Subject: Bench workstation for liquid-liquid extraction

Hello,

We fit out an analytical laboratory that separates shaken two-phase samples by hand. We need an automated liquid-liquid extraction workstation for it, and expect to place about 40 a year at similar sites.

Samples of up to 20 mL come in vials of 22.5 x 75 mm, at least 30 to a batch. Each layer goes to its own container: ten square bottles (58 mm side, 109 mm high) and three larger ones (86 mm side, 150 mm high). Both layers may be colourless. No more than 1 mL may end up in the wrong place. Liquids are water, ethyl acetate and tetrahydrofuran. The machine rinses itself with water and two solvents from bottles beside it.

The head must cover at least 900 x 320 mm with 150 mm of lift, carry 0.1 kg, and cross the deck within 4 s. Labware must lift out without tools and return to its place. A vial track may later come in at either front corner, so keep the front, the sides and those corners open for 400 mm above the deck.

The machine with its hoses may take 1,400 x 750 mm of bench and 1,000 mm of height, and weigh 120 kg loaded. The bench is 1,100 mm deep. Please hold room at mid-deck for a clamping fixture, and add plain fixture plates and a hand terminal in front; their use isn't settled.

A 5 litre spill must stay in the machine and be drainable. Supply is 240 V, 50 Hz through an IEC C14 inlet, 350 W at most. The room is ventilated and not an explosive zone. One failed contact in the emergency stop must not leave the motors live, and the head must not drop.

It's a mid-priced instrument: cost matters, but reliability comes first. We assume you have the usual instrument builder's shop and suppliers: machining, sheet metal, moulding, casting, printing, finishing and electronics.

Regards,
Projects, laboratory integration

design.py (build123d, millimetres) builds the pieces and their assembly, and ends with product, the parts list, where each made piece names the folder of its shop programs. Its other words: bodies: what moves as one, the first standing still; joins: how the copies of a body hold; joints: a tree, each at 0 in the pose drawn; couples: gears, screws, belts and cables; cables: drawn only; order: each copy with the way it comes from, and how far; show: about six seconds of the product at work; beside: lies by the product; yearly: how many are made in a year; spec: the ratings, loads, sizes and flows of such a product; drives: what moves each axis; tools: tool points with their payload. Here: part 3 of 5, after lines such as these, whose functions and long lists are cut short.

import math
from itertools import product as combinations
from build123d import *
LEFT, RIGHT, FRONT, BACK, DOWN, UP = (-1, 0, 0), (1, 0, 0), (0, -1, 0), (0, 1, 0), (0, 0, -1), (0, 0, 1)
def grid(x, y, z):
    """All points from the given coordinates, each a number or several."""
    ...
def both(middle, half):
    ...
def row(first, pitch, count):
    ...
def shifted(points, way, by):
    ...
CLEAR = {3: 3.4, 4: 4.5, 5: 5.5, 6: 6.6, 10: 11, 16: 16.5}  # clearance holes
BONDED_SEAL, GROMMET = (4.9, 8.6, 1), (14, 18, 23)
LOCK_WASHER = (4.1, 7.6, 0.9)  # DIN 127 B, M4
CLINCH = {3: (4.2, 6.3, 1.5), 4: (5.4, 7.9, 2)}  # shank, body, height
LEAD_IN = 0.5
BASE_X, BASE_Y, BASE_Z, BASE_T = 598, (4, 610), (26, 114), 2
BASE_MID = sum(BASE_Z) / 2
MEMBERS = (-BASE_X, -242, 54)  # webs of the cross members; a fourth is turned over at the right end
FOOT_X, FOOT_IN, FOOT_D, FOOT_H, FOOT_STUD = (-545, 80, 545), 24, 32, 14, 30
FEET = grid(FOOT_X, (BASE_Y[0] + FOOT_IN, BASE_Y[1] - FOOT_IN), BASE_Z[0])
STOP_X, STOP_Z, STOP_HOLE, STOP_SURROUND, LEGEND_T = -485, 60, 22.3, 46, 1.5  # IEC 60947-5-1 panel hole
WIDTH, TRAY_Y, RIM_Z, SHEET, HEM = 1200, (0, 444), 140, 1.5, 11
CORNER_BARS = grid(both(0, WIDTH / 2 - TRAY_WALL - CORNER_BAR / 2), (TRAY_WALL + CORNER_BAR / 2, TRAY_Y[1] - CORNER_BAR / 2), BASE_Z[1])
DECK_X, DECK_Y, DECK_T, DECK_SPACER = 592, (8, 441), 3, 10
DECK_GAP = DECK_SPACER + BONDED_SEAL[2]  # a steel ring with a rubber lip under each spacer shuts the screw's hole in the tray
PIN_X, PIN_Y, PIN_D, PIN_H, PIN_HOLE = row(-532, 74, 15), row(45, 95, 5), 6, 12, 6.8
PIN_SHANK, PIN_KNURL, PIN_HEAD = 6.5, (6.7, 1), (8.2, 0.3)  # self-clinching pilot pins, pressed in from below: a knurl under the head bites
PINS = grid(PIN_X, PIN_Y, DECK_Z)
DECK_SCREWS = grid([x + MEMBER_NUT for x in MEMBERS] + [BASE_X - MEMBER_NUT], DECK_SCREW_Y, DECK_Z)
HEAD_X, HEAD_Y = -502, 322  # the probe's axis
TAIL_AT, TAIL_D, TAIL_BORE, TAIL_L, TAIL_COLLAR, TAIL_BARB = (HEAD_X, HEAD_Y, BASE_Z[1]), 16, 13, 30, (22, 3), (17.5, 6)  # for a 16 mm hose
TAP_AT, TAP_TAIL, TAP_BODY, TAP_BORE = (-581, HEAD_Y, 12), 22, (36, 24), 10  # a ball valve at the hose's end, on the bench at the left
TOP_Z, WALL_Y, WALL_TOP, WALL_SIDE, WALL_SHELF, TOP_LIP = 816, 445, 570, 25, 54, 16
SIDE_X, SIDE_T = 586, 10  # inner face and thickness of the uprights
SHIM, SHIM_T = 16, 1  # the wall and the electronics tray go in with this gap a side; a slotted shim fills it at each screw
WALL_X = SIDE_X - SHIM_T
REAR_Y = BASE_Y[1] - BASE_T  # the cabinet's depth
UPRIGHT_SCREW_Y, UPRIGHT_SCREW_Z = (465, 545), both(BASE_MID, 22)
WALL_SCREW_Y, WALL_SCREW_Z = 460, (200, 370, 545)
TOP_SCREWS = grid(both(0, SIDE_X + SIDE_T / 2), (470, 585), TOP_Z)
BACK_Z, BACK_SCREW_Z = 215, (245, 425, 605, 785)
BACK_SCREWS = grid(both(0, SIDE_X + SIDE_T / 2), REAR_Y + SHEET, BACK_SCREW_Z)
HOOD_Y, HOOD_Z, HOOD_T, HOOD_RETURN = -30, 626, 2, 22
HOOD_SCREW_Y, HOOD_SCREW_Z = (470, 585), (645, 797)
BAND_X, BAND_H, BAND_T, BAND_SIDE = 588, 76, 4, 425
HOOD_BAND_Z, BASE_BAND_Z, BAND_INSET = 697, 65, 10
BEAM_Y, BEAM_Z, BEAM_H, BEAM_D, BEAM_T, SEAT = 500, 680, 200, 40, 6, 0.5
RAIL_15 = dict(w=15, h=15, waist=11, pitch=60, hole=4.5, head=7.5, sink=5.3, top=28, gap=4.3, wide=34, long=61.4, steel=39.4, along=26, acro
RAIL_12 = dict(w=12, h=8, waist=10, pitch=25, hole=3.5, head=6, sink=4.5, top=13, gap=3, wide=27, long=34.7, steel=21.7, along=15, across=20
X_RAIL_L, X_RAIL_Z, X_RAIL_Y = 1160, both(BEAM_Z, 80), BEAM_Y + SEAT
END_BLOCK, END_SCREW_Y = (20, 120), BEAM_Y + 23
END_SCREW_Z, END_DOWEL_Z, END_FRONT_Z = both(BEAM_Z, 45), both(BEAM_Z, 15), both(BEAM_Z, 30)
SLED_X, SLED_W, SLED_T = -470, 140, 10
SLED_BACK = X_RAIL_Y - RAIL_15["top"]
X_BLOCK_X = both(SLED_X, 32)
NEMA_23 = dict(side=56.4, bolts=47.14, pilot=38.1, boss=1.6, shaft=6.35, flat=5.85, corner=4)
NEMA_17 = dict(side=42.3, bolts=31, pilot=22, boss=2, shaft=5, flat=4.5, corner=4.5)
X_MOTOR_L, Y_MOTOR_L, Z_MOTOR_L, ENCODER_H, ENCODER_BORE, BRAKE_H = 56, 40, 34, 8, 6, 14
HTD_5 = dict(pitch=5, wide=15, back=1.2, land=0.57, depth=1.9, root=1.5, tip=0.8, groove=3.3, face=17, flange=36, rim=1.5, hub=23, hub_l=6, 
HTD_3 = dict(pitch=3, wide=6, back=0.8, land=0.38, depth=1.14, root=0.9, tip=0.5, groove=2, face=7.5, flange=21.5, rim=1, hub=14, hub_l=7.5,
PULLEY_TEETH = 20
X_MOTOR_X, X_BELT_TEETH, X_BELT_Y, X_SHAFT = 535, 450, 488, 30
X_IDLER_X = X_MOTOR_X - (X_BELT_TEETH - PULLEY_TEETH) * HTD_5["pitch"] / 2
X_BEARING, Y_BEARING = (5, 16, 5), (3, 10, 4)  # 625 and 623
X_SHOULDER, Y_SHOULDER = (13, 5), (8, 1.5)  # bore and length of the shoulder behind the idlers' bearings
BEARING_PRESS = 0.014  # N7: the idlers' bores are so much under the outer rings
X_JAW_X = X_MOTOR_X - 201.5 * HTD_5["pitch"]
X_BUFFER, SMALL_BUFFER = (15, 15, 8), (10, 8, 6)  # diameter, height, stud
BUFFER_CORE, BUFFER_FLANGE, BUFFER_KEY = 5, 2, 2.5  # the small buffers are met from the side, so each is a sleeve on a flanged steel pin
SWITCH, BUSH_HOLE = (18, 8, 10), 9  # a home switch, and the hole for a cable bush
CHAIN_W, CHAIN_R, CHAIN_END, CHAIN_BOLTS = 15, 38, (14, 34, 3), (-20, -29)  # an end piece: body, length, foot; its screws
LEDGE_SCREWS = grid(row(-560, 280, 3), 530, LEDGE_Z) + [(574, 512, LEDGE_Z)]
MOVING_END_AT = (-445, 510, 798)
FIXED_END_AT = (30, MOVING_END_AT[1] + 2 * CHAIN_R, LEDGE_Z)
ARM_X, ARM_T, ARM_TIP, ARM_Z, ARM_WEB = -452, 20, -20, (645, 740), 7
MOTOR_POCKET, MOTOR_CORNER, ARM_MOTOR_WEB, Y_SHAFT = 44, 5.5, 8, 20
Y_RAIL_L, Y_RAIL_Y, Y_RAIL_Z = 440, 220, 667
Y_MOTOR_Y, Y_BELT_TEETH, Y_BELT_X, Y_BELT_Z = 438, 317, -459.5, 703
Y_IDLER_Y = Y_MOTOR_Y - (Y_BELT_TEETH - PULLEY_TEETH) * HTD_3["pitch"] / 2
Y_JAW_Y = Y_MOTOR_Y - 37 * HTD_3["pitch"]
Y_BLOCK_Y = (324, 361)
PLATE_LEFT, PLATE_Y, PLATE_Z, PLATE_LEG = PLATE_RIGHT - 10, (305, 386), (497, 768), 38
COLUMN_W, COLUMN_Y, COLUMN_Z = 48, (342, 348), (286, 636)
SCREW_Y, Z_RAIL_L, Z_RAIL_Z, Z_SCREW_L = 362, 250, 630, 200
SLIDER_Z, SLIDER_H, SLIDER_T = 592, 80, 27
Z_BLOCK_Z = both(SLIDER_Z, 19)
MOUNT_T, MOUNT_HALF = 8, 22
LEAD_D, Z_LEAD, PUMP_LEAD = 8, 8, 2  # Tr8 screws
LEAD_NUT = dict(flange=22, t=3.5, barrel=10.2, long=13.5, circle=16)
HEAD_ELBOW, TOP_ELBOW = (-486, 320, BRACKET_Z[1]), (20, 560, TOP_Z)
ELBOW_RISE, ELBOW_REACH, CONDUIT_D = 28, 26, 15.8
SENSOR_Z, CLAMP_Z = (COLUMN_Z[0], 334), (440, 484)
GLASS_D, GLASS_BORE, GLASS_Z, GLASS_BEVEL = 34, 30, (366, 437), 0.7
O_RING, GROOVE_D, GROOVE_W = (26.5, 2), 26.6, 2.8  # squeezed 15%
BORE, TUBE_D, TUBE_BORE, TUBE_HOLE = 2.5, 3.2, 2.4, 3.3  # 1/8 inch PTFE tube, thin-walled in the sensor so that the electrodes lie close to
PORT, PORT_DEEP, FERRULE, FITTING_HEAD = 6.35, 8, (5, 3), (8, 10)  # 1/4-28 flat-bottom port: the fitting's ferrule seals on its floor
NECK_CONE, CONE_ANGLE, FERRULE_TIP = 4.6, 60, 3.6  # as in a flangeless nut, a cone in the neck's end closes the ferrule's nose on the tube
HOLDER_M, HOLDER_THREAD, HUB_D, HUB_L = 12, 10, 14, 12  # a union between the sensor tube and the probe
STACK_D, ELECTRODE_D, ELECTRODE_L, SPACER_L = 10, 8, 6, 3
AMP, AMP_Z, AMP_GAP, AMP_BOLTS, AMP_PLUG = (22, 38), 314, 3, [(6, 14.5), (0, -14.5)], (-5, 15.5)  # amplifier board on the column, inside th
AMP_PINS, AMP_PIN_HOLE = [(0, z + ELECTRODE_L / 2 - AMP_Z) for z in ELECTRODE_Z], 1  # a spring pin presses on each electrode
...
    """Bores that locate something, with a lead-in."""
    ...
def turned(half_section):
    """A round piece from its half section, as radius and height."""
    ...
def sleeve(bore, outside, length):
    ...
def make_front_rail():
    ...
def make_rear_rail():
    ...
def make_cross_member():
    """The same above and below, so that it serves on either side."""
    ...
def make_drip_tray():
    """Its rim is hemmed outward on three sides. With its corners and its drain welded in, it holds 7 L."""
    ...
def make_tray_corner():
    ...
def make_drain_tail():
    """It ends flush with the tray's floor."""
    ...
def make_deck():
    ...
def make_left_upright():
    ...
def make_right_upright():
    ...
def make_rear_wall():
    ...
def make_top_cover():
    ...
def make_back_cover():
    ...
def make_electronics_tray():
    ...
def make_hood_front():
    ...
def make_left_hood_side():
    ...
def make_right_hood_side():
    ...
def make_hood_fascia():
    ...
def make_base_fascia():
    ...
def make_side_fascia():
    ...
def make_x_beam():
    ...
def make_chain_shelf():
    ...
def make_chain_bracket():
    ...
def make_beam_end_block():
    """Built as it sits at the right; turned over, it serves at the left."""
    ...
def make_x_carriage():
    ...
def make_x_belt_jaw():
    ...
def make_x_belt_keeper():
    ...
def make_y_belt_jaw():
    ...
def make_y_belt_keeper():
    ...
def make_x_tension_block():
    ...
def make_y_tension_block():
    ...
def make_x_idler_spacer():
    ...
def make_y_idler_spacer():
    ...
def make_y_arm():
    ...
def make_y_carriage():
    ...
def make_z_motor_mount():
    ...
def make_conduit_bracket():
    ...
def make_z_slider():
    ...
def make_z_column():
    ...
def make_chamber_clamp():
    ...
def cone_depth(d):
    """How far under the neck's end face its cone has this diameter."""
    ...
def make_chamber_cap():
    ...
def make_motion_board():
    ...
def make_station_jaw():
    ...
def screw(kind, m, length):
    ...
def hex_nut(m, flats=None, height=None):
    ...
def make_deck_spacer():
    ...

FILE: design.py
def make_deck_pin():
    head, foot, knurl, step = PIN_HEAD[0] / 2, -DECK_T - PIN_HEAD[1], PIN_KNURL[0] / 2, PIN_KNURL[1] - DECK_T
    shank = [(knurl, -DECK_T), (knurl, step), (PIN_SHANK / 2, step), (PIN_SHANK / 2, 0)]
    return turned([(0, foot), (head, foot), (head, -DECK_T), *shank, (PIN_D / 2, 0), (PIN_D / 2, PIN_H - 1.5), (PIN_D / 2 - 1, PIN_H), (0, PIN_H)])


def make_shim():
    """Its slot opens toward +x."""
    with BuildPart() as shim:
        Box(SHIM, SHIM, SHIM_T, align=ON)
        rounded("z", (0, SHIM_T), [(SHIM / 2, 0)], (SHIM + CLEAR[4], CLEAR[4]), CLEAR[4] / 2, Mode.SUBTRACT)
    return shim.part


def clinch_nut(m):
    shank, body, height = CLINCH[m]
    return turned([(m / 2, -0.9), (shank / 2, -0.9), (shank / 2, 0), (body / 2, 0), (body / 2, height), (m / 2, height)])


def pin(d, length):
    with BuildPart() as piece:
        Cylinder(d / 2, length, align=ON)
        chamfer(piece.edges().filter_by(GeomType.CIRCLE), 0.1 * d)
    return piece.part


def make_foot():
    with BuildPart() as foot:
        Cylinder(FOOT_D / 2, FOOT_H / 2, align=ON)
        chamfer(foot.edges().group_by(Axis.Z)[-1], 3)
        with BuildSketch():
            RegularPolygon(8.5, 6, major_radius=False)
        extrude(amount=FOOT_H)
        Cylinder(5, FOOT_H + FOOT_STUD, align=ON)
    return foot.part


def buffer(d, height, stud):
    return turned([(0, -stud), (2, -stud), (2, 0), (d / 2, 0), (0.45 * d, height - 0.6), (0.4 * d, height), (0, height)])


def make_buffer_pin():
    d, height, stud = SMALL_BUFFER
    with BuildPart() as core:
        Cylinder(d / 2, BUFFER_FLANGE, align=ON)
        Cylinder(BUFFER_CORE / 2, height, align=ON)
        rods([(0, 0, 0)], DOWN, 4, stud)
        with BuildSketch(Plane.XY.offset(height)):
            RegularPolygon(BUFFER_KEY / 2, 6, major_radius=False)
        extrude(amount=-BUFFER_KEY, mode=Mode.SUBTRACT)
    return core.part


def rail_section(rail, play):
    w, n, h = rail["w"] / 2 + play, rail["waist"] / 2 + play, rail["h"]
    half = [(w, -play), (w, 0.45 * h), (n, 0.58 * h), (n, 0.68 * h), (w, 0.8 * h), (w, h + play)]
    return half + [(-y, z) for y, z in half[::-1]]


def profile_rail(rail, length):
    with BuildPart() as bar:
        profile("x", both(0, length / 2), rail_section(rail, 0))
        with Locations(*grid(rail_holes(rail, length), 0, rail["h"])):
            CounterBoreHole(rail["hole"] / 2, rail["head"] / 2, rail["sink"])
    return bar.part


def rail_block(rail):
    with BuildPart() as block:
        slab(both(0, rail["steel"] / 2), both(0, rail["wide"] / 2), (rail["gap"], rail["top"]))
        slab(both(0, rail["long"] / 2), both(0, rail["wide"] / 2 - 0.5), (rail["gap"], rail["top"] - 0.6))  # end caps with their wipers
        profile("x", both(0, rail["long"]), rail_section(rail, 0.05), Mode.SUBTRACT)
        holes(grid(both(0, rail["along"] / 2), both(0, rail["across"] / 2), rail["top"]), UP, rail["m"], rail["deep"])
    return block.part


def bolt_square(frame, z=0):
    return grid(both(0, frame["bolts"] / 2), both(0, frame["bolts"] / 2), z)


def stepper(frame, length):
    """The flange lies on z = 0, the socket for the leads at +y."""
    with BuildPart() as motor:
        Box(frame["side"], frame["side"], length, align=SUNK)
        chamfer(motor.edges().filter_by(Axis.Z), frame["corner"])
        Cylinder(frame["pilot"] / 2, frame["boss"], align=ON)
        holes([(0, 0, frame["boss"])], UP, frame["shaft"] + 0.1, frame["boss"] + length)
        if frame is NEMA_23:
            holes(bolt_square(frame), UP, 5.1, 5)
            holes(bolt_square(frame, -5), UP, 11, length)
        else:
            holes(bolt_square(frame), UP, 3, 4.5)
        slab(both(0, 8), (frame["side"] / 2, frame["side"] / 2 + 4), (-length, 9 - length))
    return motor.part


def motor_shaft(frame, length, out):
    with BuildPart() as shaft:
        rods([(0, 0, -length - ENCODER_BORE + 0.1)], UP, frame["shaft"], length + ENCODER_BORE - 0.1 + out)  # its rear end carries the encoder's disc
        chamfer(shaft.edges().group_by(Axis.Z)[-1], 0.4)
        slab(both(0, 4), (frame["flat"] - frame["shaft"] / 2, 4), (3, out), Mode.SUBTRACT)
    return shaft.part


def lead_screw(length, out):
    return turned([(0, -length), (2.5, -length), (2.5, 2.5), (LEAD_D / 2, 2.5), (LEAD_D / 2, out - 0.8), (LEAD_D / 2 - 0.8, out), (0, out)])


def make_lead_nut():
    with BuildPart() as nut:
        Cylinder(LEAD_NUT["flange"] / 2, LEAD_NUT["t"], align=ON)
        Cylinder(LEAD_NUT["barrel"] / 2, LEAD_NUT["long"] - LEAD_NUT["t"], align=SUNK)
        Hole(LEAD_D / 2 + 0.05)
        holes(grid(both(0, NUT_SPAN), both(0, NUT_SPAN), LEAD_NUT["t"]), UP, 3.5, LEAD_NUT["t"])
    return nut.part


def motor_can(height, bore):
    """An encoder or a brake on a motor's rear face."""
    with BuildPart() as can:
        Cylinder(17, height, align=SUNK)
        slab(both(0, 7), (0, 21), (-height, 0))
        holes([(0, 0, 0)], UP, 7, bore)
    return can.part


def toothed_wheel(belt):
    """The belt's middle lies on z = 0."""
    half, tips = belt["face"] / 2, pitch_radius(belt) - belt["land"]
    with BuildPart() as wheel:
        with BuildSketch():
            Circle(tips)
            with PolarLocations(tips, PULLEY_TEETH):
                Rectangle(2 * belt["depth"] + 0.4, belt["groove"], mode=Mode.SUBTRACT)
        extrude(amount=half, both=True)
        rods(grid(0, 0, (half, -half - belt["rim"])), UP, belt["flange"], belt["rim"])
    return wheel.part


def pulley(belt, frame):
    with BuildPart() as wheel:
        add(toothed_wheel(belt))
        rods([(0, 0, -belt["face"] / 2 - belt["rim"])], DOWN, belt["hub"], belt["hub_l"])
        Hole(frame["shaft"] / 2 + 0.01)
        holes([(0, belt["hub"] / 2, set_screw_z(belt))], BACK, belt["screw"], belt["hub"] / 2)
    return wheel.part


def idler(belt, bearing, shoulder):
    """It stands on z = 0; two bearings go in from the top."""
    top = belt["face"] + 2 * belt["rim"]
    with BuildPart() as wheel:
        with Locations((0, 0, top / 2)):
            add(toothed_wheel(belt))
        Hole(shoulder[0] / 2)
        seats([(0, 0, top)], UP, bearing[1] - BEARING_PRESS, top - shoulder[1])
    return wheel.part


def set_screw_z(belt):
    return -belt["face"] / 2 - belt["rim"] - belt["hub_l"] / 2


def timing_belt(belt, teeth):
    """One pulley turns about the origin and the other toward -x; a tooth lies at the top of the first."""
    r, run = pitch_radius(belt), (teeth - PULLEY_TEETH) * belt["pitch"] / 2

    def along(s, h):
        s %= teeth * belt["pitch"]
        back = s >= run + math.pi * r
        s -= back * (run + math.pi * r)
        turn = max(s - run, 0) / r
        x, y = -min(s, run) - (r + h) * math.sin(turn), (r + h) * math.cos(turn)
        return (-run - x, -y) if back else (x, y)

    land, tip = -belt["land"], -belt["land"] - belt["depth"]
    teeth_side = Wire.make_polygon([along(k * belt["pitch"] + u, h) for k in range(teeth) for u, h in ((-belt["root"], land), (-belt["tip"], tip), (belt["tip"], tip), (belt["root"], land))])
    back_side = SlotCenterToCenter(run, 2 * (r + belt["back"])).wire().translate((-run / 2, 0))
    return Solid.extrude(Face(back_side, [teeth_side]).translate((0, 0, -belt["wide"] / 2), transform=True), (0, 0, belt["wide"]))


def bearing_ring(size, inner):
    bore, outside, width = size
    split = bore + 0.32 * (outside - bore)
    return sleeve(bore, split, width) if inner else sleeve(split + 0.4, outside, width)


def make_home_switch():
    with BuildPart() as switch:
        Box(*SWITCH, align=ON)
        with Locations((0, 0, SWITCH[2])):
            CounterBoreHole(1.6, 3, 4)
        holes([(6, -SWITCH[1] / 2, 6)], FRONT, 3, 0.5)  # its window
    return switch.part

def make_elbow():
    with BuildPart() as elbow:
        rods([(0, 0, -11)], UP, 16, 11)
        rods([(0, 0, 0)], UP, 30, 6)
        rods([(0, 0, 0)], UP, 22, ELBOW_RISE + 11.5)
        rods([(0, 0, ELBOW_RISE)], RIGHT, 20.5, ELBOW_REACH)
        holes([(0, 0, -11)], DOWN, 12, ELBOW_RISE + 18)
        holes([(ELBOW_REACH, 0, ELBOW_RISE)], RIGHT, CONDUIT_D, ELBOW_REACH)
    return elbow.part


def o_ring(bore, cord):
    with BuildPart() as ring:
        Torus((bore + cord) / 2, cord / 2)
    return ring.part


def make_settling_chamber():
    with BuildPart() as glass:
        add(sleeve(GLASS_BORE, GLASS_D, GLASS_Z[1] - GLASS_Z[0]))
        chamfer(glass.edges().filter_by(GeomType.CIRCLE).sort_by(SortBy.RADIUS)[:2], GLASS_BEVEL)  # leads the O-rings in
    return glass.part


def make_tube_fitting():
    bore, ferrule, (head, top) = TUBE_D / 2, FERRULE[0] / 2, FITTING_HEAD
    return turned([(bore, -PORT_DEEP), (ferrule, -PORT_DEEP), (ferrule, FERRULE[1] - PORT_DEEP), (PORT / 2, FERRULE[1] - PORT_DEEP), (PORT / 2, 1), (head / 2, 1), (head / 2, top), (bore, top)])


def make_ferrule():
    """Its nose lies in the neck's cone, and its flat end on the port's floor."""
    bore, (d, long) = TUBE_D / 2, FERRULE
    return turned([(bore, -cone_depth(FERRULE_TIP)), (FERRULE_TIP / 2, -cone_depth(FERRULE_TIP)), (d / 2, -cone_depth(d)), (d / 2, long), (bore, long)])


def make_spring_pin():
    """As it sits, pushed in by 1 mm; its flange stands on the board."""
    tip, tail = COLUMN_Y[0] - AMP_GAP - BOARD_T - HEAD_Y - ELECTRODE_D / 2, AMP_PIN_HOLE / 2 - 0.03
    return turned([(0, -2.2), (tail, -2.2), (tail, 0), (1, 0), (1, 0.5), (0.8, 0.5), (0.8, tip - 1.5), (0.5, tip - 1.5), (0.5, tip - 0.3), (0.2, tip), (0, tip)])


def port_way(angle):
    return math.sin(math.radians(angle)), math.cos(math.radians(angle)), 0


def valve_ports():
    return [(tuple(Vector(port_way(a)) * VALVE_D / 2 + Vector(0, 0, PORT_PLANE)), port_way(a)) for a in PORT_ANGLES] + [((0, -VALVE_D / 2, PUMP_FACE - SYRINGE_Y), FRONT)]


def drill_valve_ports():
    for mouth, way in valve_ports():
        holes([mouth], way, PORT, PORT_DEEP)
        holes([mouth], way, 2, VALVE_D / 2)


def make_valve_body():
    with BuildPart() as body:
        Cylinder(VALVE_D / 2, VALVE_L, align=ON)
        chamfer(body.edges().group_by(Axis.Z)[-1], 0.5)
        rounded("z", (0, VALVE_EARS[2]), [(0, 0)], VALVE_EARS[:2], 3)
        Cylinder(NEMA_17["pilot"] / 2, VALVE_PILOT, align=SUNK)
        chamfer(body.edges().group_by(Axis.Z)[0], LEAD_IN)
        holes([(0, 0, 0)], UP, PLUG_D + 0.5, VALVE_PILOT)
        holes([(0, 0, 0)], DOWN, LINER_D, VALVE_L - 1.5)
        drill_valve_ports()
        holes(grid(both(0, VALVE_BOLTS), 0, 0), DOWN, CLEAR[3], VALVE_EARS[2])
    return body.part


def make_valve_liner():
    with BuildPart() as liner:
        Cylinder(LINER_D / 2, VALVE_L - 1.5, align=ON)
        holes([(0, 0, 0)], DOWN, PLUG_D + 0.06, VALVE_L - 3)
        drill_valve_ports()
    return liner.part


def make_valve_plug():
    """A ring groove keeps the syringe joined to the one radial passage, which is turned to a port."""
    r, common, head = PLUG_D / 2, PUMP_FACE - SYRINGE_Y, port_way(PORT_ANGLES[HEAD_PORT])
    with BuildPart() as plug:
        add(turned([(0, 0.5), (r, 0.5), (r, common - 1.2), (r - 1.5, common - 1.2), (r - 1.5, common + 1.2), (r, common + 1.2), (r, VALVE_L - 3.1), (0, VALVE_L - 3.1)]))
        holes([(0, -r, common)], FRONT, 2, r + 0.5)
        holes([(0, 0, PORT_PLANE + 1.5)], UP, 2.2, PORT_PLANE - common + 3)
        holes([(r * head[0], r * head[1], PORT_PLANE)], head, 2, r + 0.5)
        holes([(0, 0, 0)], DOWN, NEMA_17["shaft"] + 0.04, 10.05)
        slab(both(0, 2.5), (-3, NEMA_17["shaft"] / 2 - NEMA_17["flat"] - 0.02), (0.5, 10.05))  # the flat of the motor's shaft
    return plug.part


def make_syringe_cap():
    top = VALVE_Z - VALVE_D / 2 - SYRINGE_Z[1]
    return turned([(1, 0), (SYRINGE_D / 2, 0), (SYRINGE_D / 2, 7), (5, top), (3.175, top), (3.175, top + PORT_DEEP), (1, top + PORT_DEEP)])


def make_plunger():
    top, r = SYRINGE_Z[1] - 0.5 - PUMP_RANGE[1] - PUSHER_Z[1], SYRINGE_BORE / 2 - 0.02
    return turned([(2, 0), (4, 0), (4, top - 10), (r, top - 10), (r, top), (0, top), (0, 8), (2, 8)])


EMERGENCY_STOP_D = 22  # threaded body in the hole
EMERGENCY_STOP_COLLAR = 29.5  # collar diameter
EMERGENCY_STOP_COLLAR_H = 11  # collar height
EMERGENCY_STOP_HEAD = 30  # mushroom head diameter
EMERGENCY_STOP_HEAD_H = 19  # head height
EMERGENCY_STOP_RISE = 39  # head's top above the panel, without a key
EMERGENCY_STOP_TRAVEL = 5  # travel to the latch
EMERGENCY_STOP_KEY_D = 0  # lock barrel in the head, 0 for twist release
EMERGENCY_STOP_PANEL = 2  # panel thickness that it is drawn for
EMERGENCY_STOP_MAX_PANEL = 5  # thickest panel
EMERGENCY_STOP_NUT = 29  # fixing ring diameter
EMERGENCY_STOP_NUT_H = 6  # fixing ring height
EMERGENCY_STOP_DEEP = 47  # depth behind the panel's front, without solder tabs
EMERGENCY_STOP_BLOCK_W = 10  # width of one contact block
EMERGENCY_STOP_BLOCK_L = 38  # length of the contact blocks
EMERGENCY_STOP_BLOCKS = 2  # contact blocks side by side
EMERGENCY_STOP_SCREW = 5.5  # head of a terminal screw, turned from behind (0: solder tabs)
EMERGENCY_STOP_TERM_W = 0  # solder tab's width (0: screw terminals)
EMERGENCY_STOP_TERM_T = 0  # solder tab's thickness
EMERGENCY_STOP_TERM_L = 0  # solder tab's length


def make_emergency_stop_body():
    with BuildPart() as body:
        Cylinder(EMERGENCY_STOP_COLLAR / 2, EMERGENCY_STOP_COLLAR_H, align=(Align.CENTER, Align.CENTER, Align.MIN))
        fillet(body.edges().group_by(Axis.Z)[-1], 1.2)
        Cylinder(EMERGENCY_STOP_D / 2, EMERGENCY_STOP_MAX_PANEL + EMERGENCY_STOP_NUT_H + 2, rotation=(180, 0, 0), align=(Align.CENTER, Align.CENTER, Align.MIN))
        with Locations((0, 0, EMERGENCY_STOP_COLLAR_H)):
            Cylinder(0.41 * EMERGENCY_STOP_D + 0.15, 2 * EMERGENCY_STOP_TRAVEL + 2, mode=Mode.SUBTRACT)  # the head's stem slides here
    return body.part


def make_emergency_stop_head():
    with BuildPart() as head:
        with Locations((0, 0, EMERGENCY_STOP_RISE - EMERGENCY_STOP_HEAD_H / 2)):
            Cylinder(EMERGENCY_STOP_HEAD / 2, EMERGENCY_STOP_HEAD_H)
        fillet(head.edges().group_by(Axis.Z)[-1], 0.5 * EMERGENCY_STOP_HEAD_H)
        fillet(head.edges().group_by(Axis.Z)[0], 1.5)
        with Locations((0, 0, EMERGENCY_STOP_COLLAR_H - 0.8)):
            Cylinder(0.41 * EMERGENCY_STOP_D, EMERGENCY_STOP_RISE - EMERGENCY_STOP_COLLAR_H - 2, align=(Align.CENTER, Align.CENTER, Align.MIN))
        if EMERGENCY_STOP_KEY_D:
            with Locations((0, 0, EMERGENCY_STOP_RISE - 1)):
                Cylinder(EMERGENCY_STOP_KEY_D / 2, 5, align=(Align.CENTER, Align.CENTER, Align.MIN))
            with Locations((0, 0, EMERGENCY_STOP_RISE + 4)):
                Box(2, 0.55 * EMERGENCY_STOP_KEY_D, 6, mode=Mode.SUBTRACT)  # keyway
        else:
            with BuildSketch(Plane.XY.offset(EMERGENCY_STOP_RISE)):  # arrows that show the way to turn
                for a in (0, 120, 240):
                    SlotArc(CenterArc((0, 0), 0.19 * EMERGENCY_STOP_HEAD, a, 60), 0.035 * EMERGENCY_STOP_HEAD)
                    with Locations(Location((0.19 * EMERGENCY_STOP_HEAD * math.cos(math.radians(a)), 0.19 * EMERGENCY_STOP_HEAD * math.sin(math.radians(a)), 0), (0, 0, a + 30))):
                        RegularPolygon(0.07 * EMERGENCY_STOP_HEAD, 3)
            extrude(amount=-0.7, mode=Mode.SUBTRACT)
    return head.part


def make_emergency_stop_nut():
    with BuildPart() as nut:
        with Locations((0, 0, -EMERGENCY_STOP_PANEL - EMERGENCY_STOP_NUT_H / 2)):
            Cylinder(EMERGENCY_STOP_NUT / 2, EMERGENCY_STOP_NUT_H)
            with PolarLocations(EMERGENCY_STOP_NUT / 2, 12):
                Cylinder(0.05 * EMERGENCY_STOP_NUT, EMERGENCY_STOP_NUT_H, mode=Mode.SUBTRACT)
            Cylinder(EMERGENCY_STOP_D / 2, EMERGENCY_STOP_NUT_H, mode=Mode.SUBTRACT)
    return nut.part


def make_emergency_stop_contacts():
    top = -EMERGENCY_STOP_MAX_PANEL - EMERGENCY_STOP_NUT_H - 2
    with BuildPart() as contacts:
        with Locations((0, 0, top - 3)):
            Box(EMERGENCY_STOP_COLLAR, EMERGENCY_STOP_COLLAR, 6)  # coupling on the body's end
        fillet(contacts.edges().filter_by(Axis.Z), 2)
        with Locations((0, 0, (top - 6 - EMERGENCY_STOP_DEEP) / 2)):
            with GridLocations(EMERGENCY_STOP_BLOCK_W, 0, EMERGENCY_STOP_BLOCKS, 1):
                Box(EMERGENCY_STOP_BLOCK_W - 0.3, EMERGENCY_STOP_BLOCK_L, EMERGENCY_STOP_DEEP + top - 6)
        if EMERGENCY_STOP_SCREW:
            with GridLocations(EMERGENCY_STOP_BLOCK_W, EMERGENCY_STOP_BLOCK_L, EMERGENCY_STOP_BLOCKS, 2):
                with Locations((0, 0, 8 - EMERGENCY_STOP_DEEP)):
                    Box(4.5, 12, 4.5, mode=Mode.SUBTRACT)  # the wire goes in at the block's end
            with GridLocations(EMERGENCY_STOP_BLOCK_W, EMERGENCY_STOP_BLOCK_L - 10, EMERGENCY_STOP_BLOCKS, 2):
                with Locations((0, 0, -EMERGENCY_STOP_DEEP)):
                    Cylinder(EMERGENCY_STOP_SCREW / 2 + 0.5, 6, mode=Mode.SUBTRACT)
                with Locations((0, 0, 2.2 - EMERGENCY_STOP_DEEP)):
                    Cylinder(EMERGENCY_STOP_SCREW / 2, 2.4)  # terminal screw, sunk
                with Locations((0, 0, 1 - EMERGENCY_STOP_DEEP)):
                    Box(EMERGENCY_STOP_SCREW, 1, 1.6, mode=Mode.SUBTRACT)
        else:
            with Locations((0, 0, -EMERGENCY_STOP_DEEP - EMERGENCY_STOP_TERM_L / 2)):
                with GridLocations(EMERGENCY_STOP_BLOCK_W, EMERGENCY_STOP_BLOCK_L - 1.6 * EMERGENCY_STOP_TERM_W, EMERGENCY_STOP_BLOCKS, 2):
                    Box(EMERGENCY_STOP_TERM_W, EMERGENCY_STOP_TERM_T, EMERGENCY_STOP_TERM_L)
    return contacts.part


def make_driver():
    w, l, h = DRIVER
    with BuildPart() as driver:
        slab(both(0, w / 2), both(0, l / 2), (0, 2))
        slab((-w / 2, w / 2 - 10), both(0, l / 2 - 9), (0, h))
        for y in DRIVER_SOCKETS:  # keyed sockets: motor, encoder, supply with step and direction
            slab((w / 2 - 10, w / 2), both(y, 9.5), (0, 14))
        holes(grid(0, both(0, DRIVER_EAR), 2), UP, CLEAR[3], 2)
    return driver.part


PC_SOCKETS = ((47.5, 22.5), (-50, 33))  # on its inner face: supply, USB


def make_control_pc():
    w, d, h = PC
    with BuildPart() as pc:
        slab(both(0, w / 2), both(0, d / 2), (2, h - 6))
        slab(both(0, w / 2 + 11), (-d / 2, d / 2 - 4), (0, 2))
        with Locations((0, 0, h - 6)), GridLocations(9, 0, 16, 1):
            Box(3, d, 6, align=ON)
        for x, wide in ((-45, 18), (-15, 14), (12, 14), (42, 16)):  # monitor, keyboard, mouse, network
            slab(both(x, wide / 2), (d / 2 - 8, d / 2), (21, 31), Mode.SUBTRACT)
        for x, z in PC_SOCKETS:
            slab(both(x, 8), (-d / 2 - 3, -d / 2), both(z, 4))
        holes(grid(both(0, PC_EAR[0]), [y - PC_Y for y in PC_EAR[1]], 2), UP, CLEAR[3], 2)
    return pc.part


SUPPLY_TERMINALS = row(-48, 9.5, 9)  # L, N, earth, three of 0 V, three of +24 V


def make_power_supply():
    l, w, h = SUPPLY
    with BuildPart() as supply:
        slab((-l / 2, l / 2 - 17), both(0, w / 2), (0, h))
        slab(both(0, l / 2), both(0, w / 2), (0, 1.5))
        slab((l / 2 - 17, l / 2 - 2), (SUPPLY_TERMINALS[0] - 5, SUPPLY_TERMINALS[-1] + 5), (0, h - 13))
        rods(grid(l / 2 - 9, SUPPLY_TERMINALS, h - 13), UP, 6.6, 2.5)
        rounded("z", (h - 1, h), [(x, 0) for x in row(-20, 10, 10)], (4, w - 25), 2, Mode.SUBTRACT)
        holes([(-68, 0, h)], UP, 60, 1)
        holes(grid(both(0, SUPPLY_BOLTS[0]), both(0, SUPPLY_BOLTS[1]), 0), DOWN, 4, SUPPLY_DEEP)
    return supply.part


def make_fan():
    side, deep = FAN
    with BuildPart() as fan:
        rounded("z", (0, deep), [(0, 0)], (side, side), 3.5)
        Hole(side / 2 - 2)
        Cylinder(17.5, deep - 1, align=ON)
        Box(side - 2, 4, 3, align=ON)
        Box(4, side - 2, 3, align=ON)
        with Locations((0, 0, 14)), PolarLocations(26, 7):
            Box(19, 20, 1.2, rotation=(45, 0, 0))
        holes(grid(both(0, FAN_BOLTS / 2), both(0, FAN_BOLTS / 2), 0), DOWN, 4, 10)
    return fan.part


def make_mains_inlet():
    w, h = INLET_CUT
    with BuildPart() as inlet:
        rounded("z", (0, 3), [(0, 0)], (w + 3.5, h + 4), 2)
        rounded("z", (-40, 0), [(0, 0)], (w - 0.4, h - 0.4), 2.3)
        profile("z", (-13.5, 3), [(-12.3, -21.8), (12.3, -21.8), (12.3, -10.2), (7.3, -5.2), (-7.3, -5.2), (-12.3, -10.2)], Mode.SUBTRACT)
        with Locations((-7, -15.5, -13.5), (7, -15.5, -13.5), (0, -11.5, -13.5)):
            Box(2, 4, 15, align=ON)
        slab(both(0, 12), (-3.5, 4), (2, 3), Mode.SUBTRACT)  # fuse drawer
        slab(both(0, 9), (8, 20), (3, 5))  # rocker
        with Locations(*grid((-8, 0, 8), 0, -40)):
            Box(0.8, 4.8, 8, align=SUNK)
        for side in (-1, 1):  # snaps behind the panel
            profile("y", (-4, 4), [(side * (w / 2 - 0.5), -SHEET - 0.1), (side * (w / 2 + 0.6), -SHEET - 0.1), (side * (w / 2 - 0.5), -SHEET - 7)])
    return inlet.part


def make_grommet():
    bore, hole, flange = (d / 2 for d in GROMMET)
    return turned([(bore, 2), (flange, 2), (flange, 0), (hole, 0), (hole, -SHEET), (flange, -SHEET), (hole, -SHEET - 2), (bore, -SHEET - 2)])


def cable_bush(bore, hole, grip):
    """Its flange stands on z = 0, and its barb catches behind the panel."""
    r, barb = hole / 2 - 0.05, -grip - 0.1
    return turned([(bore / 2, 1), (r + 1, 1), (r + 1, 0), (r, 0), (r, barb), (r + 0.45, barb), (r - 0.3, barb - 2), (bore / 2, barb - 2)])


def make_cable_clip():
    with BuildPart() as clip:
        Box(16, 16, 1.5, align=ON)
        rods([(-3, 0, CLIP_RISE)], RIGHT, 10.5, 6)
        holes([(3, 0, CLIP_RISE)], RIGHT, 8, 6)
    return clip.part


def make_chain_end():
    """The chain leaves it toward +x."""
    body, length, foot = CHAIN_END
    with BuildPart() as end:
        slab((-body, 0), both(0, CHAIN_W / 2), (0, CHAIN_W))
        slab((-length, 0), both(0, CHAIN_W / 2), (0, foot))
        slab((-body, 0), both(0, 5), (foot, foot + 10), Mode.SUBTRACT)
        holes(grid(CHAIN_BOLTS, 0, foot), UP, CLEAR[3], foot)
    return end.part


def make_ring_terminal():
    with BuildPart() as terminal:
        Cylinder(4, LUG_T, align=ON)
        slab((0, 8), both(0, 2), (0, LUG_T))
        rods([(7, 0, 2.5)], RIGHT, 5, 10)
        Hole(2.15)
    return terminal.part


def bottle(side, shoulder, neck, height):
    with BuildPart() as piece:
        rods([(0, 0, height - 12)], UP, neck, 10)  # the cap's thread
        for wall, mode in ((0, Mode.ADD), (1.2, Mode.SUBTRACT)):
            with BuildSketch(Plane.XY.offset(wall)):
                RectangleRounded(side - 2 * wall, side - 2 * wall, side / 6 - wall)
            body = extrude(amount=height, mode=Mode.PRIVATE)
            throat = neck / 2 - 1.5 - wall
            crown = turned([(0, 0), (0.75 * side, 0), (0.75 * side, shoulder - 8 - wall), (throat, height - 18 - wall), (throat, height + wall), (0, height + wall)])
            add(body & crown, mode=mode)
    return piece.part


def make_ram_barrel():
    with BuildPart() as barrel:
        rods([(RAM_X[0] + 10, 0, RAM_RISE)], RIGHT, RAM_D, RAM_X[1] - RAM_X[0] - 20)
    return barrel.part


def ram_end(rod):
    with BuildPart() as end:
        profile("x", (-5, 5), [(-28, 0), (15, 0), (15, RAM_RISE + 15, 14), (-15, RAM_RISE + 15, 14), (-15, 4), (-28, 4)])
        holes([(0, RAM_SCREWS[0][1] - RAM_Y, 4)], UP, CLEAR[4], 4)
        if rod:
            rods([(0, 0, RAM_RISE)], LEFT, 20, 26)
            rods([(0, 0, RAM_RISE)], LEFT, 8, RAM_SCREWS[0][0] - JAW_X[1] - JAW[0] / 2)
        else:
            rods([(0, 0, RAM_RISE)], RIGHT, 14, 30)
    return end.part


def make_terminal_case():
    with BuildPart() as case:
        Box(*TERMINAL, align=ON)
        fillet(case.edges().filter_by(Axis.Z), 5)
        fillet(case.edges().group_by(Axis.Z)[-1], 3)
        slab((-TERMINAL[0] / 2, 8), both(0, TERMINAL[1] / 2), (KEY_FIELD_Z, TERMINAL[2]), Mode.SUBTRACT)  # the sunk key field
        add(make_terminal_keys(), mode=Mode.SUBTRACT)
    return case.part


def make_terminal_keys():
    mat = KEY_FIELD_Z - 2
    with BuildPart() as keys:
        rounded("z", (mat - 1, mat), [(-44, 9)], (92, 98), 2)  # the mat that carries them, under the case's face
        for middle, size, rise in KEYS:
            rounded("z", (mat, KEY_FIELD_Z + rise), [middle], size, 2)
        rods([(*KNOB_AT, mat)], UP, *KNOB)
    return keys.part


def make_drain_tap():
    """Its inlet ends at the origin. It is drawn shut, with the lever across."""
    length, side = TAP_BODY
    middle, end = -TAP_TAIL - length / 2, -2 * TAP_TAIL - length
    with BuildPart() as tap:
        rods([(0, 0, 0)], LEFT, TAIL_D, -end)
        slab(both(middle, length / 2), both(0, side / 2), both(0, side / 2))
        holes([(0, 0, 0)], RIGHT, TAP_BORE, TAP_TAIL + 8)
        holes([(end, 0, 0)], LEFT, TAP_BORE, TAP_TAIL + 8)
        rods([(middle, 0, side / 2 - 1)], UP, 8, 7)
        slab(both(middle, 5), (-45, 8), (side / 2 + 4, side / 2 + 7))
    return tap.part


def make_tip_box():
    with BuildPart() as box:
        rounded("z", (0, TIP_BOX[2] - 8), [(0, 0)], (TIP_BOX[0] - 4, TIP_BOX[1] - 4), 6)
        rounded("z", (2, TIP_BOX[2]), [(0, 0)], (TIP_BOX[0] - 8, TIP_BOX[1] - 8), 4, Mode.SUBTRACT)
    return box.part


def make_tip_box_lid():
    with BuildPart() as lid:
        rounded("z", (TIP_BOX[2] - 8, TIP_BOX[2]), [(0, 0)], TIP_BOX[:2], 8)
        fillet(lid.edges().group_by(Axis.Z)[-1], 2)
    return lid.part


# Where the units sit
X_MOTOR = facing((X_MOTOR_X, BEAM_Y + BEAM_T, BEAM_Z), FRONT, RIGHT)
X_PULLEY, X_IDLER = (facing((x, y, BEAM_Z), FRONT, RIGHT) for x, y in ((X_MOTOR_X, X_BELT_Y), (X_IDLER_X, X_BELT_Y + HTD_5["face"] / 2 + HTD_5["rim"])))
Y_MOTOR = facing((ARM_X + ARM_MOTOR_WEB, Y_MOTOR_Y, Y_BELT_Z), LEFT, FRONT)
Y_PULLEY, Y_IDLER = (facing((x, y, Y_BELT_Z), LEFT, FRONT) for x, y in ((Y_BELT_X, Y_MOTOR_Y), (Y_BELT_X + HTD_3["face"] / 2 + HTD_3["rim"], Y_IDLER_Y)))
Z_MOTOR = facing((HEAD_X, SCREW_Y, PLATE_Z[1] + MOUNT_T), DOWN, FRONT)
PUMP_MOTOR = facing((PUMP_X, PUMP_SCREW_Y, MOTOR_BLOCK_Z[1]), DOWN, LEFT)
VALVE_MOTOR, VALVE = facing((PUMP_X, WALL_Y, VALVE_Z), FRONT, LEFT), facing((PUMP_X, PUMP_FACE, VALVE_Z), FRONT, RIGHT)
STOP = facing((STOP_X, BASE_Y[0] - LEGEND_T, STOP_Z), FRONT, RIGHT)
SWITCHES = [facing(X_SWITCH, FRONT, RIGHT), facing(Y_SWITCH, LEFT, FRONT), facing(Z_SWITCH, LEFT, UP), facing(PUMP_SWITCH, BACK, UP)]
SENSOR_BOARD = facing((HEAD_X, COLUMN_Y[0] - AMP_GAP, AMP_Z), FRONT, RIGHT)
X_CLAMP, Y_CLAMP = Pos(X_JAW_X, SLED_BACK, X_JAW_Z), Pos(Y_JAW_X, Y_JAW_Y, Y_JAW_Z) * Rot(0, 0, -90)
HEAD_FITTINGS = [facing((HEAD_X, HEAD_Y, z), way) for z, way in ((CLAMP_Z[1], UP), (SENSOR_Z[0] + HOLDER_THREAD, UP), (SENSOR_Z[0] - HUB_L, DOWN))]
SHIMS = [facing(p, (side, 0, 0), slot) for ys, zs, slot in ((WALL_SCREW_Y, WALL_SCREW_Z, FRONT), (SHELF_SCREW_Y, SHELF_SCREW_Z, DOWN)) for side in (-1, 1) for p in grid(side * WALL_X, ys, zs)]
FIXED_END, MOVING_END = Pos(FIXED_END_AT), Pos(MOVING_END_AT) * Rot(180, 0, 0)
LUGS = [facing(point, way, lug) * Pos(0, 0, t + k * LUG_T) for point, way, t, lugs in EARTHS.values() for k, lug in enumerate(lugs)]
EARTH_NUTS = [facing(point, way) * Pos(0, 0, t + len(lugs) * LUG_T) for point, way, t, lugs in EARTHS.values()]
CLIP_SETS = [  # what they stick to, their places, the way that they look and the way that the lead runs
    ("Right upright", RIGHT_CLIPS, LEFT, UP), ("Left upright", LEFT_CLIPS, RIGHT, UP), ("Rear wall", WALL_CLIPS[:1], FRONT, LEFT), ("Rear wall", WALL_CLIPS[1:], FRONT, UP),
    ("Top cover", TOP_CLIPS, UP, RIGHT), ("Y carriage", [CARRIAGE_CLIP], LEFT, UP),
]
CLIPS = [facing(p, way, along) for _, points, way, along in CLIP_SETS for p in points]
CLINCHED = {  # where the M3 clinch nuts sit
    "Rear wall": (BACK, shifted(PUMP_SCREWS, BACK, PUMP_T + SHEET)),
    "Electronics tray": (DOWN, shifted(DRIVER_SCREWS + PC_SCREWS, DOWN, 2 + SHEET)),
    "Chain shelf": (DOWN, shifted(FIXED_END_HOLES, DOWN, SHEET)),
    "Chain bracket": (UP, shifted(MOVING_END_HOLES, UP, HOOD_T)),
}
SEALS = (GLASS_Z[0] + 2.5 + GROOVE_W / 2, GLASS_Z[1] - 2.5 - GROOVE_W / 2)


def spot(place, *point):
    return tuple((place * Pos(*point)).position)


# Each set of fasteners: the part, the way that its head looks, and its places. Screws on what moves or turns get medium threadlocker.
FASTENERS = {
    "left upright": ("Button screw M6x12", LEFT, grid(-BASE_X, UPRIGHT_SCREW_Y, UPRIGHT_SCREW_Z)),
    "right upright": ("Button screw M6x12", RIGHT, grid(BASE_X, UPRIGHT_SCREW_Y, UPRIGHT_SCREW_Z)),
    "left hood": ("Button screw M5x12", LEFT, grid(-BASE_X, HOOD_SCREW_Y, HOOD_SCREW_Z)),
    "right hood": ("Button screw M5x12", RIGHT, grid(BASE_X, HOOD_SCREW_Y, HOOD_SCREW_Z)),
    "left wall": ("Button screw M4x10", RIGHT, grid(SHEET - WALL_X, WALL_SCREW_Y, WALL_SCREW_Z)),
    "right wall": ("Button screw M4x10", LEFT, grid(WALL_X - SHEET, WALL_SCREW_Y, WALL_SCREW_Z)),
    "left tray": ("Button screw M4x10", RIGHT, grid(SHEET - WALL_X, SHELF_SCREW_Y, SHELF_SCREW_Z)),
    "right tray": ("Button screw M4x10", LEFT, grid(WALL_X - SHEET, SHELF_SCREW_Y, SHELF_SCREW_Z)),
    "top": ("Button screw M4x10", UP, TOP_SCREWS),
    "back": ("Button screw M4x10", BACK, BACK_SCREWS),
    "fan": ("Button screw M4x10", BACK, FAN_SCREWS),
    "bracket": ("Button screw M4x10", RIGHT, BRACKET_SCREWS),
    "chain bracket": ("Button screw M4x10", FRONT, TOW_SCREWS),
    "chain shelf": ("Button screw M4x8", UP, LEDGE_SCREWS),
    "fixed end": ("Button screw M3x8", UP, shifted(FIXED_END_HOLES, UP, CHAIN_END[2])),
    "moving end": ("Button screw M3x8", DOWN, shifted(MOVING_END_HOLES, DOWN, CHAIN_END[2])),
    "ram": ("Button screw M4x10", UP, RAM_SCREWS),
    "supply": ("Button screw M4x5", DOWN, SUPPLY_SCREWS),
    "drivers": ("Button screw M3x6", UP, DRIVER_SCREWS + PC_SCREWS),
    "board": ("Button screw M3x6", UP, BOARD_SCREWS),
    "pump": ("Button screw M3x8", FRONT, PUMP_SCREWS),
    "valve motor": ("Button screw M3x8", FRONT, VALVE_MOTOR_SCREWS),
    "deck": ("Countersunk screw M4x8", UP, DECK_SCREWS),
    "station": ("Countersunk screw M4x20", DOWN, BAR_SCREWS + JAW_SCREWS),
    "end wall": ("Countersunk screw M4x20", RIGHT, END_WALL_SCREWS),
    "disc": ("Countersunk screw M4x20", UP, DISC_SCREWS),
    "column": ("Countersunk screw M4x12", FRONT, COLUMN_SCREWS),
    "pump foot": ("Countersunk screw M4x12", FRONT, FOOT_BLOCK_SCREWS),
    "pump mount": ("Countersunk screw M4x12", FRONT, MOTOR_BLOCK_SCREWS),
    "left beam": ("Countersunk screw M6x25", LEFT, grid(-SIDE_X - SIDE_T, END_SCREW_Y, END_SCREW_Z)),
    "right beam": ("Countersunk screw M6x25", RIGHT, grid(SIDE_X + SIDE_T, END_SCREW_Y, END_SCREW_Z)),
    "arm root": ("Countersunk screw M6x25", BACK, ROOT_SCREWS),
    "end blocks": ("Cap screw M5x16", FRONT, END_FRONT_SCREWS),
    "x motor": ("Cap screw M5x10", BACK, X_MOTOR_SCREWS),
    "x idler": ("Cap screw M5x35", FRONT, [spot(X_IDLER, 0, 0, X_SHOULDER[1] + 2 * X_BEARING[2])]),
    "x rails": ("Cap screw M4x16", FRONT, X_RAIL_SCREWS),
    "z mount": ("Cap screw M4x16", UP, MOUNT_SCREWS),
    "x blocks": ("Cap screw M4x14", FRONT, X_BLOCK_SCREWS),
    "x jaw": ("Cap screw M4x16", FRONT, X_JAW_SCREWS),
    "x keeper": ("Cap screw M3x14", UP, X_KEEPER_SCREWS),
    "x jack": ("Cap screw M4x30", LEFT, [X_JACK]),
    "sensor block": ("Cap screw M4x40", FRONT, SENSOR_SCREWS),
    "chamber clamp": ("Cap screw M4x40", FRONT, CLAMP_SCREWS),
    "plunger": ("Cap screw M4x30", DOWN, [(PUMP_X, SYRINGE_Y, PUSHER_Z[0])]),
    "station cover": ("Cap screw M4x50", UP, COVER_SCREWS),
    "y rail": ("Cap screw M3x10", LEFT, Y_RAIL_SCREWS),
    "z rail": ("Cap screw M3x10", LEFT, Z_RAIL_SCREWS),
    "z nut": ("Cap screw M3x10", UP, Z_NUT_SCREWS),
    "pump nut": ("Cap screw M3x10", UP, PUMP_NUT_SCREWS),

    **{f"{axis} switch": ("Cap screw M3x10", way, [spot(place, 0, 0, SWITCH[2] - 4)]) for axis, way, place in zip(("x", "y", "z", "pump"), (FRONT, LEFT, LEFT, BACK), SWITCHES)},
    "y blocks": ("Cap screw M3x8", LEFT, Y_BLOCK_SCREWS),
    "z motor": ("Cap screw M3x12", DOWN, Z_MOTOR_SCREWS),
    "amplifier": ("Cap screw M3x10", FRONT, AMP_SCREWS),
    "pump motor": ("Cap screw M3x14", DOWN, PUMP_MOTOR_SCREWS),
    "y motor": ("Cap screw M3x12", LEFT, Y_MOTOR_SCREWS),
    "y jaw": ("Cap screw M3x10", LEFT, Y_JAW_SCREWS),
    "y keeper": ("Cap screw M3x10", UP, Y_KEEPER_SCREWS),
    "y jack": ("Cap screw M3x16", FRONT, [Y_JACK]),
    "y idler": ("Cap screw M3x25", LEFT, [spot(Y_IDLER, 0, 0, Y_SHOULDER[1] + 2 * Y_BEARING[2])]),
    "z blocks": ("Cap screw M3x30", LEFT, Z_BLOCK_SCREWS),
    "valve": ("Cap screw M3x8", FRONT, VALVE_SCREWS),
    "left guide": ("Set screw M4x5", LEFT, GUIDE_SCREWS[:1]),
    "right guide": ("Set screw M4x5", RIGHT, GUIDE_SCREWS[1:]),
    "x pulley": ("Set screw M4x8", UP, [spot(X_PULLEY, 0, NEMA_23["flat"] - NEMA_23["shaft"] / 2 + 8, set_screw_z(HTD_5))]),
    "y pulley": ("Set screw M3x4", UP, [spot(Y_PULLEY, 0, NEMA_17["flat"] - NEMA_17["shaft"] / 2 + 4, set_screw_z(HTD_3))]),
    "left beam dowels": ("Dowel 8x24", RIGHT, grid(-SIDE_X - SIDE_T, END_SCREW_Y, END_DOWEL_Z)),
    "right beam dowels": ("Dowel 8x24", LEFT, grid(SIDE_X + SIDE_T, END_SCREW_Y, END_DOWEL_Z)),
    "arm dowels": ("Dowel 5x16", FRONT, ROOT_DOWELS),
    "column dowels": ("Dowel 5x12", BACK, COLUMN_DOWELS),
    "tool pin": ("Dowel 5x35", UP, [TOOL_PIN]),
    "plate pins": ("Dowel 5x35", UP, PLATE_PINS),
    "overhang pins": ("Dowel 5x28", UP, OVERHANG_PINS),
}
SCREW_KINDS = {"Cap": ("cap", "ISO4762"), "Button": ("button", "ISO7380"), "Countersunk": ("sunk", "ISO10642"), "Set": ("set", "ISO4026")}


def fasteners(name):
    """All copies of one screw or dowel."""
    size = [int(v) for v in name.split()[-1].lstrip("M").split("x")]
    part = pin(*size) if name.startswith("Dowel") else screw(SCREW_KINDS[name.split()[0]][0], *size)
    return [facing(p, way) * part for kind, way, points in FASTENERS.values() if kind == name for p in points]


def at(points, part, way=UP):
    return [facing(p, way) * part for p in points]


if __name__ == "__main__":
    member, side_fascia, end_block, block_15, block_12 = make_cross_member(), make_side_fascia(), make_beam_end_block(), rail_block(RAIL_15), rail_block(RAIL_12)
    x_rail, encoder, switch, lead_nut, fitting, jaw = profile_rail(RAIL_15, X_RAIL_L), motor_can(ENCODER_H, ENCODER_BORE), make_home_switch(), make_lead_nut(), make_tube_fitting(), make_station_jaw()
    nut_3, nut_4, lock_washer, lug, clip, chain_end = clinch_nut(3), hex_nut(4), sleeve(*LOCK_WASHER), make_ring_terminal(), make_cable_clip(), make_chain_end()
    stud, bush = turned([(0, 0), (2, 0), (2, 11.5), (1.55, 12), (0, 12)]), cable_bush(6, BUSH_HOLE, ARM_WEB)
    small_buffer, motor_17, shim, spring_pin = sleeve(BUFFER_CORE, SMALL_BUFFER[0], SMALL_BUFFER[1] - BUFFER_FLANGE), stepper(NEMA_17, Y_MOTOR_L), make_shim(), make_spring_pin()
    x_rings, y_rings = ([bearing_ring(size, inner) for inner in (True, False)] for size in (X_BEARING, Y_BEARING))
    x_bearings, y_bearings = ([place * Pos(0, 0, z) for z in row(shoulder[1], size[2], 2)] for place, shoulder, size in ((X_IDLER, X_SHOULDER, X_BEARING), (Y_IDLER, Y_SHOULDER, Y_BEARING)))
    assembly = Compound(children=[
        Pos(BASE_AT + Vector(0, BASE_Y[0])) * make_front_rail(),  # Front rail-1
        Pos(BASE_AT + Vector(0, BASE_Y[1])) * make_rear_rail(),  # Rear rail-1
        *[Pos(x, 0, BASE_MID) * member for x in MEMBERS],  # Cross member
        Pos(BASE_X, 0, BASE_MID) * Rot(0, 180, 0) * member,  # Cross member-4
        *at(shifted(FEET, UP, BASE_T), hex_nut(10, 17, 8)),  # Weld nut
        *at(shifted(FEET, DOWN, BASE_Z[0]), make_foot()),  # Foot
        *at(FEET, hex_nut(10), DOWN),  # Nut M10
        *at([(x, y, BASE_Z[1] - BASE_T) for x, y, _ in DECK_SCREWS], clinch_nut(4), DOWN),  # Clinch nut M4
        Pos(DECK_AT) * make_drip_tray(),  # Drip tray-1
        *at(CORNER_BARS, make_tray_corner()),  # Tray corner
        Pos(TAIL_AT) * make_drain_tail(),  # Drain tail-1
        *at(shifted(DECK_SCREWS, DOWN, DECK_T + DECK_GAP), sleeve(*BONDED_SEAL)),  # Bonded seal
        *at(shifted(DECK_SCREWS, DOWN, DECK_T + DECK_SPACER), make_deck_spacer()),  # Deck spacer
        Pos(DECK_AT) * make_deck(),  # Deck-1
        *at(PINS, make_deck_pin()),  # Deck pin
        STOP * Pos(0, 0, -LEGEND_T) * sleeve(STOP_HOLE, STOP_SURROUND, LEGEND_T),  # Stop legend-1
        STOP * make_emergency_stop_body(),  # Stop button body-1
        STOP * make_emergency_stop_head(),  # Stop button head-1
        STOP * Pos(0, 0, EMERGENCY_STOP_PANEL - LEGEND_T - BASE_T) * make_emergency_stop_nut(),  # Stop button nut-1
        STOP * make_emergency_stop_contacts(),  # Stop button contacts-1
        Pos(WALL_AT + Vector(-SIDE_X, 0)) * make_left_upright(),  # Left upright-1
        Pos(WALL_AT + Vector(SIDE_X, 0)) * make_right_upright(),  # Right upright-1
        Pos(WALL_AT) * make_rear_wall(),  # Rear wall-1
        *[place * shim for place in SHIMS],  # Shim
        *[facing(p, way) * nut_3 for way, points in CLINCHED.values() for p in points],  # Clinch nut M3
        Pos(0, WALL_Y, TOP_Z) * make_top_cover(),  # Top cover-1
        Pos(0, REAR_Y, BACK_Z) * make_back_cover(),  # Back cover-1
        Pos(HOOD_AT) * make_hood_front(),  # Hood front-1
        Pos(HOOD_AT + Vector(-BASE_X, 0)) * make_left_hood_side(),  # Left hood side-1
        Pos(HOOD_AT + Vector(BASE_X, 0)) * make_right_hood_side(),  # Right hood side-1
        facing((0, HOOD_Y, HOOD_BAND_Z), FRONT, RIGHT) * make_hood_fascia(),  # Hood fascia-1
        facing((0, BASE_Y[0], BASE_BAND_Z), FRONT, RIGHT) * make_base_fascia(),  # Base fascia-1
        *[facing((side * BASE_X, y + BAND_INSET + BAND_SIDE / 2, z), (side, 0, 0), BACK) * side_fascia for y, z in ((HOOD_Y, HOOD_BAND_Z), (BASE_Y[0], BASE_BAND_Z)) for side in (-1, 1)],  # Side fascia
        *at([TOP_ELBOW, HEAD_ELBOW], make_elbow()),  # Conduit elbow
        *at(shifted([TOP_ELBOW], DOWN, SHEET) + shifted([HEAD_ELBOW], DOWN, HOOD_T), hex_nut(16, 20, 5), DOWN),  # Elbow nut

        Pos(WALL_AT) * make_electronics_tray(),  # Electronics tray-1
        *at(grid(DRIVER_X, DRIVER_Y, SHELF_Z), make_driver()),  # Stepper driver
        *at([(x, y, BASE_Z[1]) for x, y, _ in BOARD_SCREWS], sleeve(3, CLINCH[3][0], STANDOFF)),  # Standoff
        Pos(*BOARD_AT, BOARD_Z) * make_motion_board(),  # Motion board-1
        Pos(PC_X, PC_Y, SHELF_Z) * make_control_pc(),  # Control PC-1
        Pos(*SUPPLY_AT, SHELF_Z) * make_power_supply(),  # Power supply-1
        facing(FAN_AT, FRONT, RIGHT) * make_fan(),  # Fan-1
        facing(INLET_AT, BACK, LEFT) * make_mains_inlet(),  # Mains inlet-1
        *[facing(point, way) * stud for point, way, _, _ in EARTHS.values()],  # Earth stud
        *[place * lug for place in LUGS],  # Earth terminal
        *[place * lock_washer for place in EARTH_NUTS],  # Lock washer
        *[place * Pos(0, 0, LOCK_WASHER[2]) * nut_4 for place in EARTH_NUTS],  # Nut M4
        *at([GROMMET_AT, *LEDGE_GROMMETS], make_grommet()),  # Grommet
        *[facing(p, way) * bush for p, way in ((X_SWITCH_HOLE, FRONT), (Y_SWITCH_HOLE, LEFT))],  # Cable bush
        *[place * clip for place in CLIPS],  # Cable clip

        Pos(BEAM_AT) * make_x_beam(),  # X beam-1
        Pos(BEAM_AT) * make_chain_shelf(),  # Chain shelf-1
        Pos(SLED_AT) * make_chain_bracket(),  # Chain bracket-1
        *[place * chain_end for place in (FIXED_END, MOVING_END)],  # Chain end
        *[Pos(BEAM_AT) * Rot(0, turn, 0) * Pos(SIDE_X, 0) * end_block for turn in (180, 0)],  # Beam end block
        *[facing((0, X_RAIL_Y, z), FRONT, RIGHT) * x_rail for z in X_RAIL_Z],  # X rail
        *[facing(p, FRONT, RIGHT) * block_15 for p in grid(X_BLOCK_X, X_RAIL_Y, X_RAIL_Z)],  # X block
        *[facing((side * SIDE_X, SLED_BACK - SLED_T / 2, BEAM_Z), (-side, 0, 0)) * part for part in [buffer(*X_BUFFER)] for side in (-1, 1)],  # X buffer
        X_MOTOR * stepper(NEMA_23, X_MOTOR_L),  # X motor-1
        X_MOTOR * motor_shaft(NEMA_23, X_MOTOR_L, X_SHAFT),  # X motor shaft-1
        X_MOTOR * Pos(0, 0, -X_MOTOR_L) * encoder,  # X encoder-1
        X_PULLEY * pulley(HTD_5, NEMA_23),  # X pulley-1
        X_PULLEY * timing_belt(HTD_5, X_BELT_TEETH),  # X belt-1
        X_IDLER * idler(HTD_5, X_BEARING, X_SHOULDER),  # X idler-1
        facing((X_IDLER_X, BEAM_Y, BEAM_Z), FRONT) * make_x_idler_spacer(),  # X idler spacer-1
        *[place * x_rings[0] for place in x_bearings],  # X bearing inner ring
        *[place * x_rings[1] for place in x_bearings],  # X bearing outer ring
        Pos(X_IDLER_X, X_JACK[1], BEAM_Z) * make_x_tension_block(),  # X tension block-1
        *[place * switch for place in SWITCHES],  # Home switch
        Pos(SLED_AT) * make_x_carriage(),  # X carriage-1
        X_CLAMP * make_x_belt_jaw(),  # X belt jaw-1
        X_CLAMP * make_x_belt_keeper(),  # X belt keeper-1

        Pos(ARM_AT) * make_y_arm(),  # Y arm-1
        facing((ARM_X, Y_RAIL_Y, Y_RAIL_Z), LEFT, BACK) * profile_rail(RAIL_12, Y_RAIL_L),  # Y rail-1
        *[facing((ARM_X, y, Y_RAIL_Z), LEFT, BACK) * block_12 for y in Y_BLOCK_Y],  # Y block
        *at(Y_BUFFERS + Z_BUFFERS, make_buffer_pin(), LEFT),  # Buffer pin
        *at(shifted(Y_BUFFERS + Z_BUFFERS, LEFT, BUFFER_FLANGE), small_buffer, LEFT),  # Buffer
        Y_MOTOR * motor_17,  # Y motor-1
        Y_MOTOR * motor_shaft(NEMA_17, Y_MOTOR_L, Y_SHAFT),  # Y motor shaft-1
        Y_MOTOR * Pos(0, 0, -Y_MOTOR_L) * encoder,  # Y encoder-1
        Y_PULLEY * pulley(HTD_3, NEMA_17),  # Y pulley-1
        facing((Y_BELT_X, Y_MOTOR_Y, Y_BELT_Z), RIGHT, BACK) * timing_belt(HTD_3, Y_BELT_TEETH),  # Y belt-1
        Y_IDLER * Rot(0, 0, 180 / PULLEY_TEETH) * idler(HTD_3, Y_BEARING, Y_SHOULDER),  # Y idler-1
        facing((ARM_X, Y_IDLER_Y, Y_BELT_Z), LEFT) * make_y_idler_spacer(),  # Y idler spacer-1
        *[place * y_rings[0] for place in y_bearings],  # Y bearing inner ring
        *[place * y_rings[1] for place in y_bearings],  # Y bearing outer ring
        Pos(Y_JACK[0], Y_IDLER_Y, Y_BELT_Z) * Rot(0, 0, 90) * make_y_tension_block(),  # Y tension block-1
        Pos(CARRIAGE_AT) * make_y_carriage(),  # Y carriage-1
        Y_CLAMP * make_y_belt_jaw(),  # Y belt jaw-1
        Y_CLAMP * make_y_belt_keeper(),  # Y belt keeper-1
        Pos(CARRIAGE_AT) * make_conduit_bracket(),  # Conduit bracket-1

        facing((PLATE_LEFT, SCREW_Y, Z_RAIL_Z), LEFT, UP) * profile_rail(RAIL_12, Z_RAIL_L),  # Z rail-1
        *[facing((PLATE_LEFT, SCREW_Y, z), LEFT, UP) * block_12 for z in Z_BLOCK_Z],  # Z block
        Pos(CARRIAGE_AT) * make_z_motor_mount(),  # Z motor mount-1
        Z_MOTOR * stepper(NEMA_17, Z_MOTOR_L),  # Z motor-1
        Z_MOTOR * Pos(0, 0, -Z_MOTOR_L) * motor_can(BRAKE_H, BRAKE_H),  # Z brake-1
        Z_MOTOR * Pos(0, 0, -Z_MOTOR_L - BRAKE_H) * encoder,  # Z encoder-1
        Z_MOTOR * lead_screw(Z_MOTOR_L + BRAKE_H + ENCODER_BORE - 0.1, Z_SCREW_L),  # Z lead screw-1
        Pos(HEAD_X, SCREW_Y, SLIDER_Z + SLIDER_H / 2) * lead_nut,  # Z nut-1
        Pos(SLIDER_AT) * make_z_slider(),  # Z slider-1
        Pos(HEAD_AT) * make_z_column(),  # Z column-1
        Pos(HEAD_AT) * make_chamber_clamp(),  # Chamber clamp-1
        Pos(HEAD_X, HEAD_Y, GLASS_Z[1]) * make_chamber_cap(),  # Chamber cap-1
        Pos(HEAD_X, HEAD_Y, GLASS_Z[0]) * make_settling_chamber(),  # Settling chamber-1
        *at(grid(HEAD_X, HEAD_Y, SEALS), o_ring(*O_RING)),  # Chamber seal
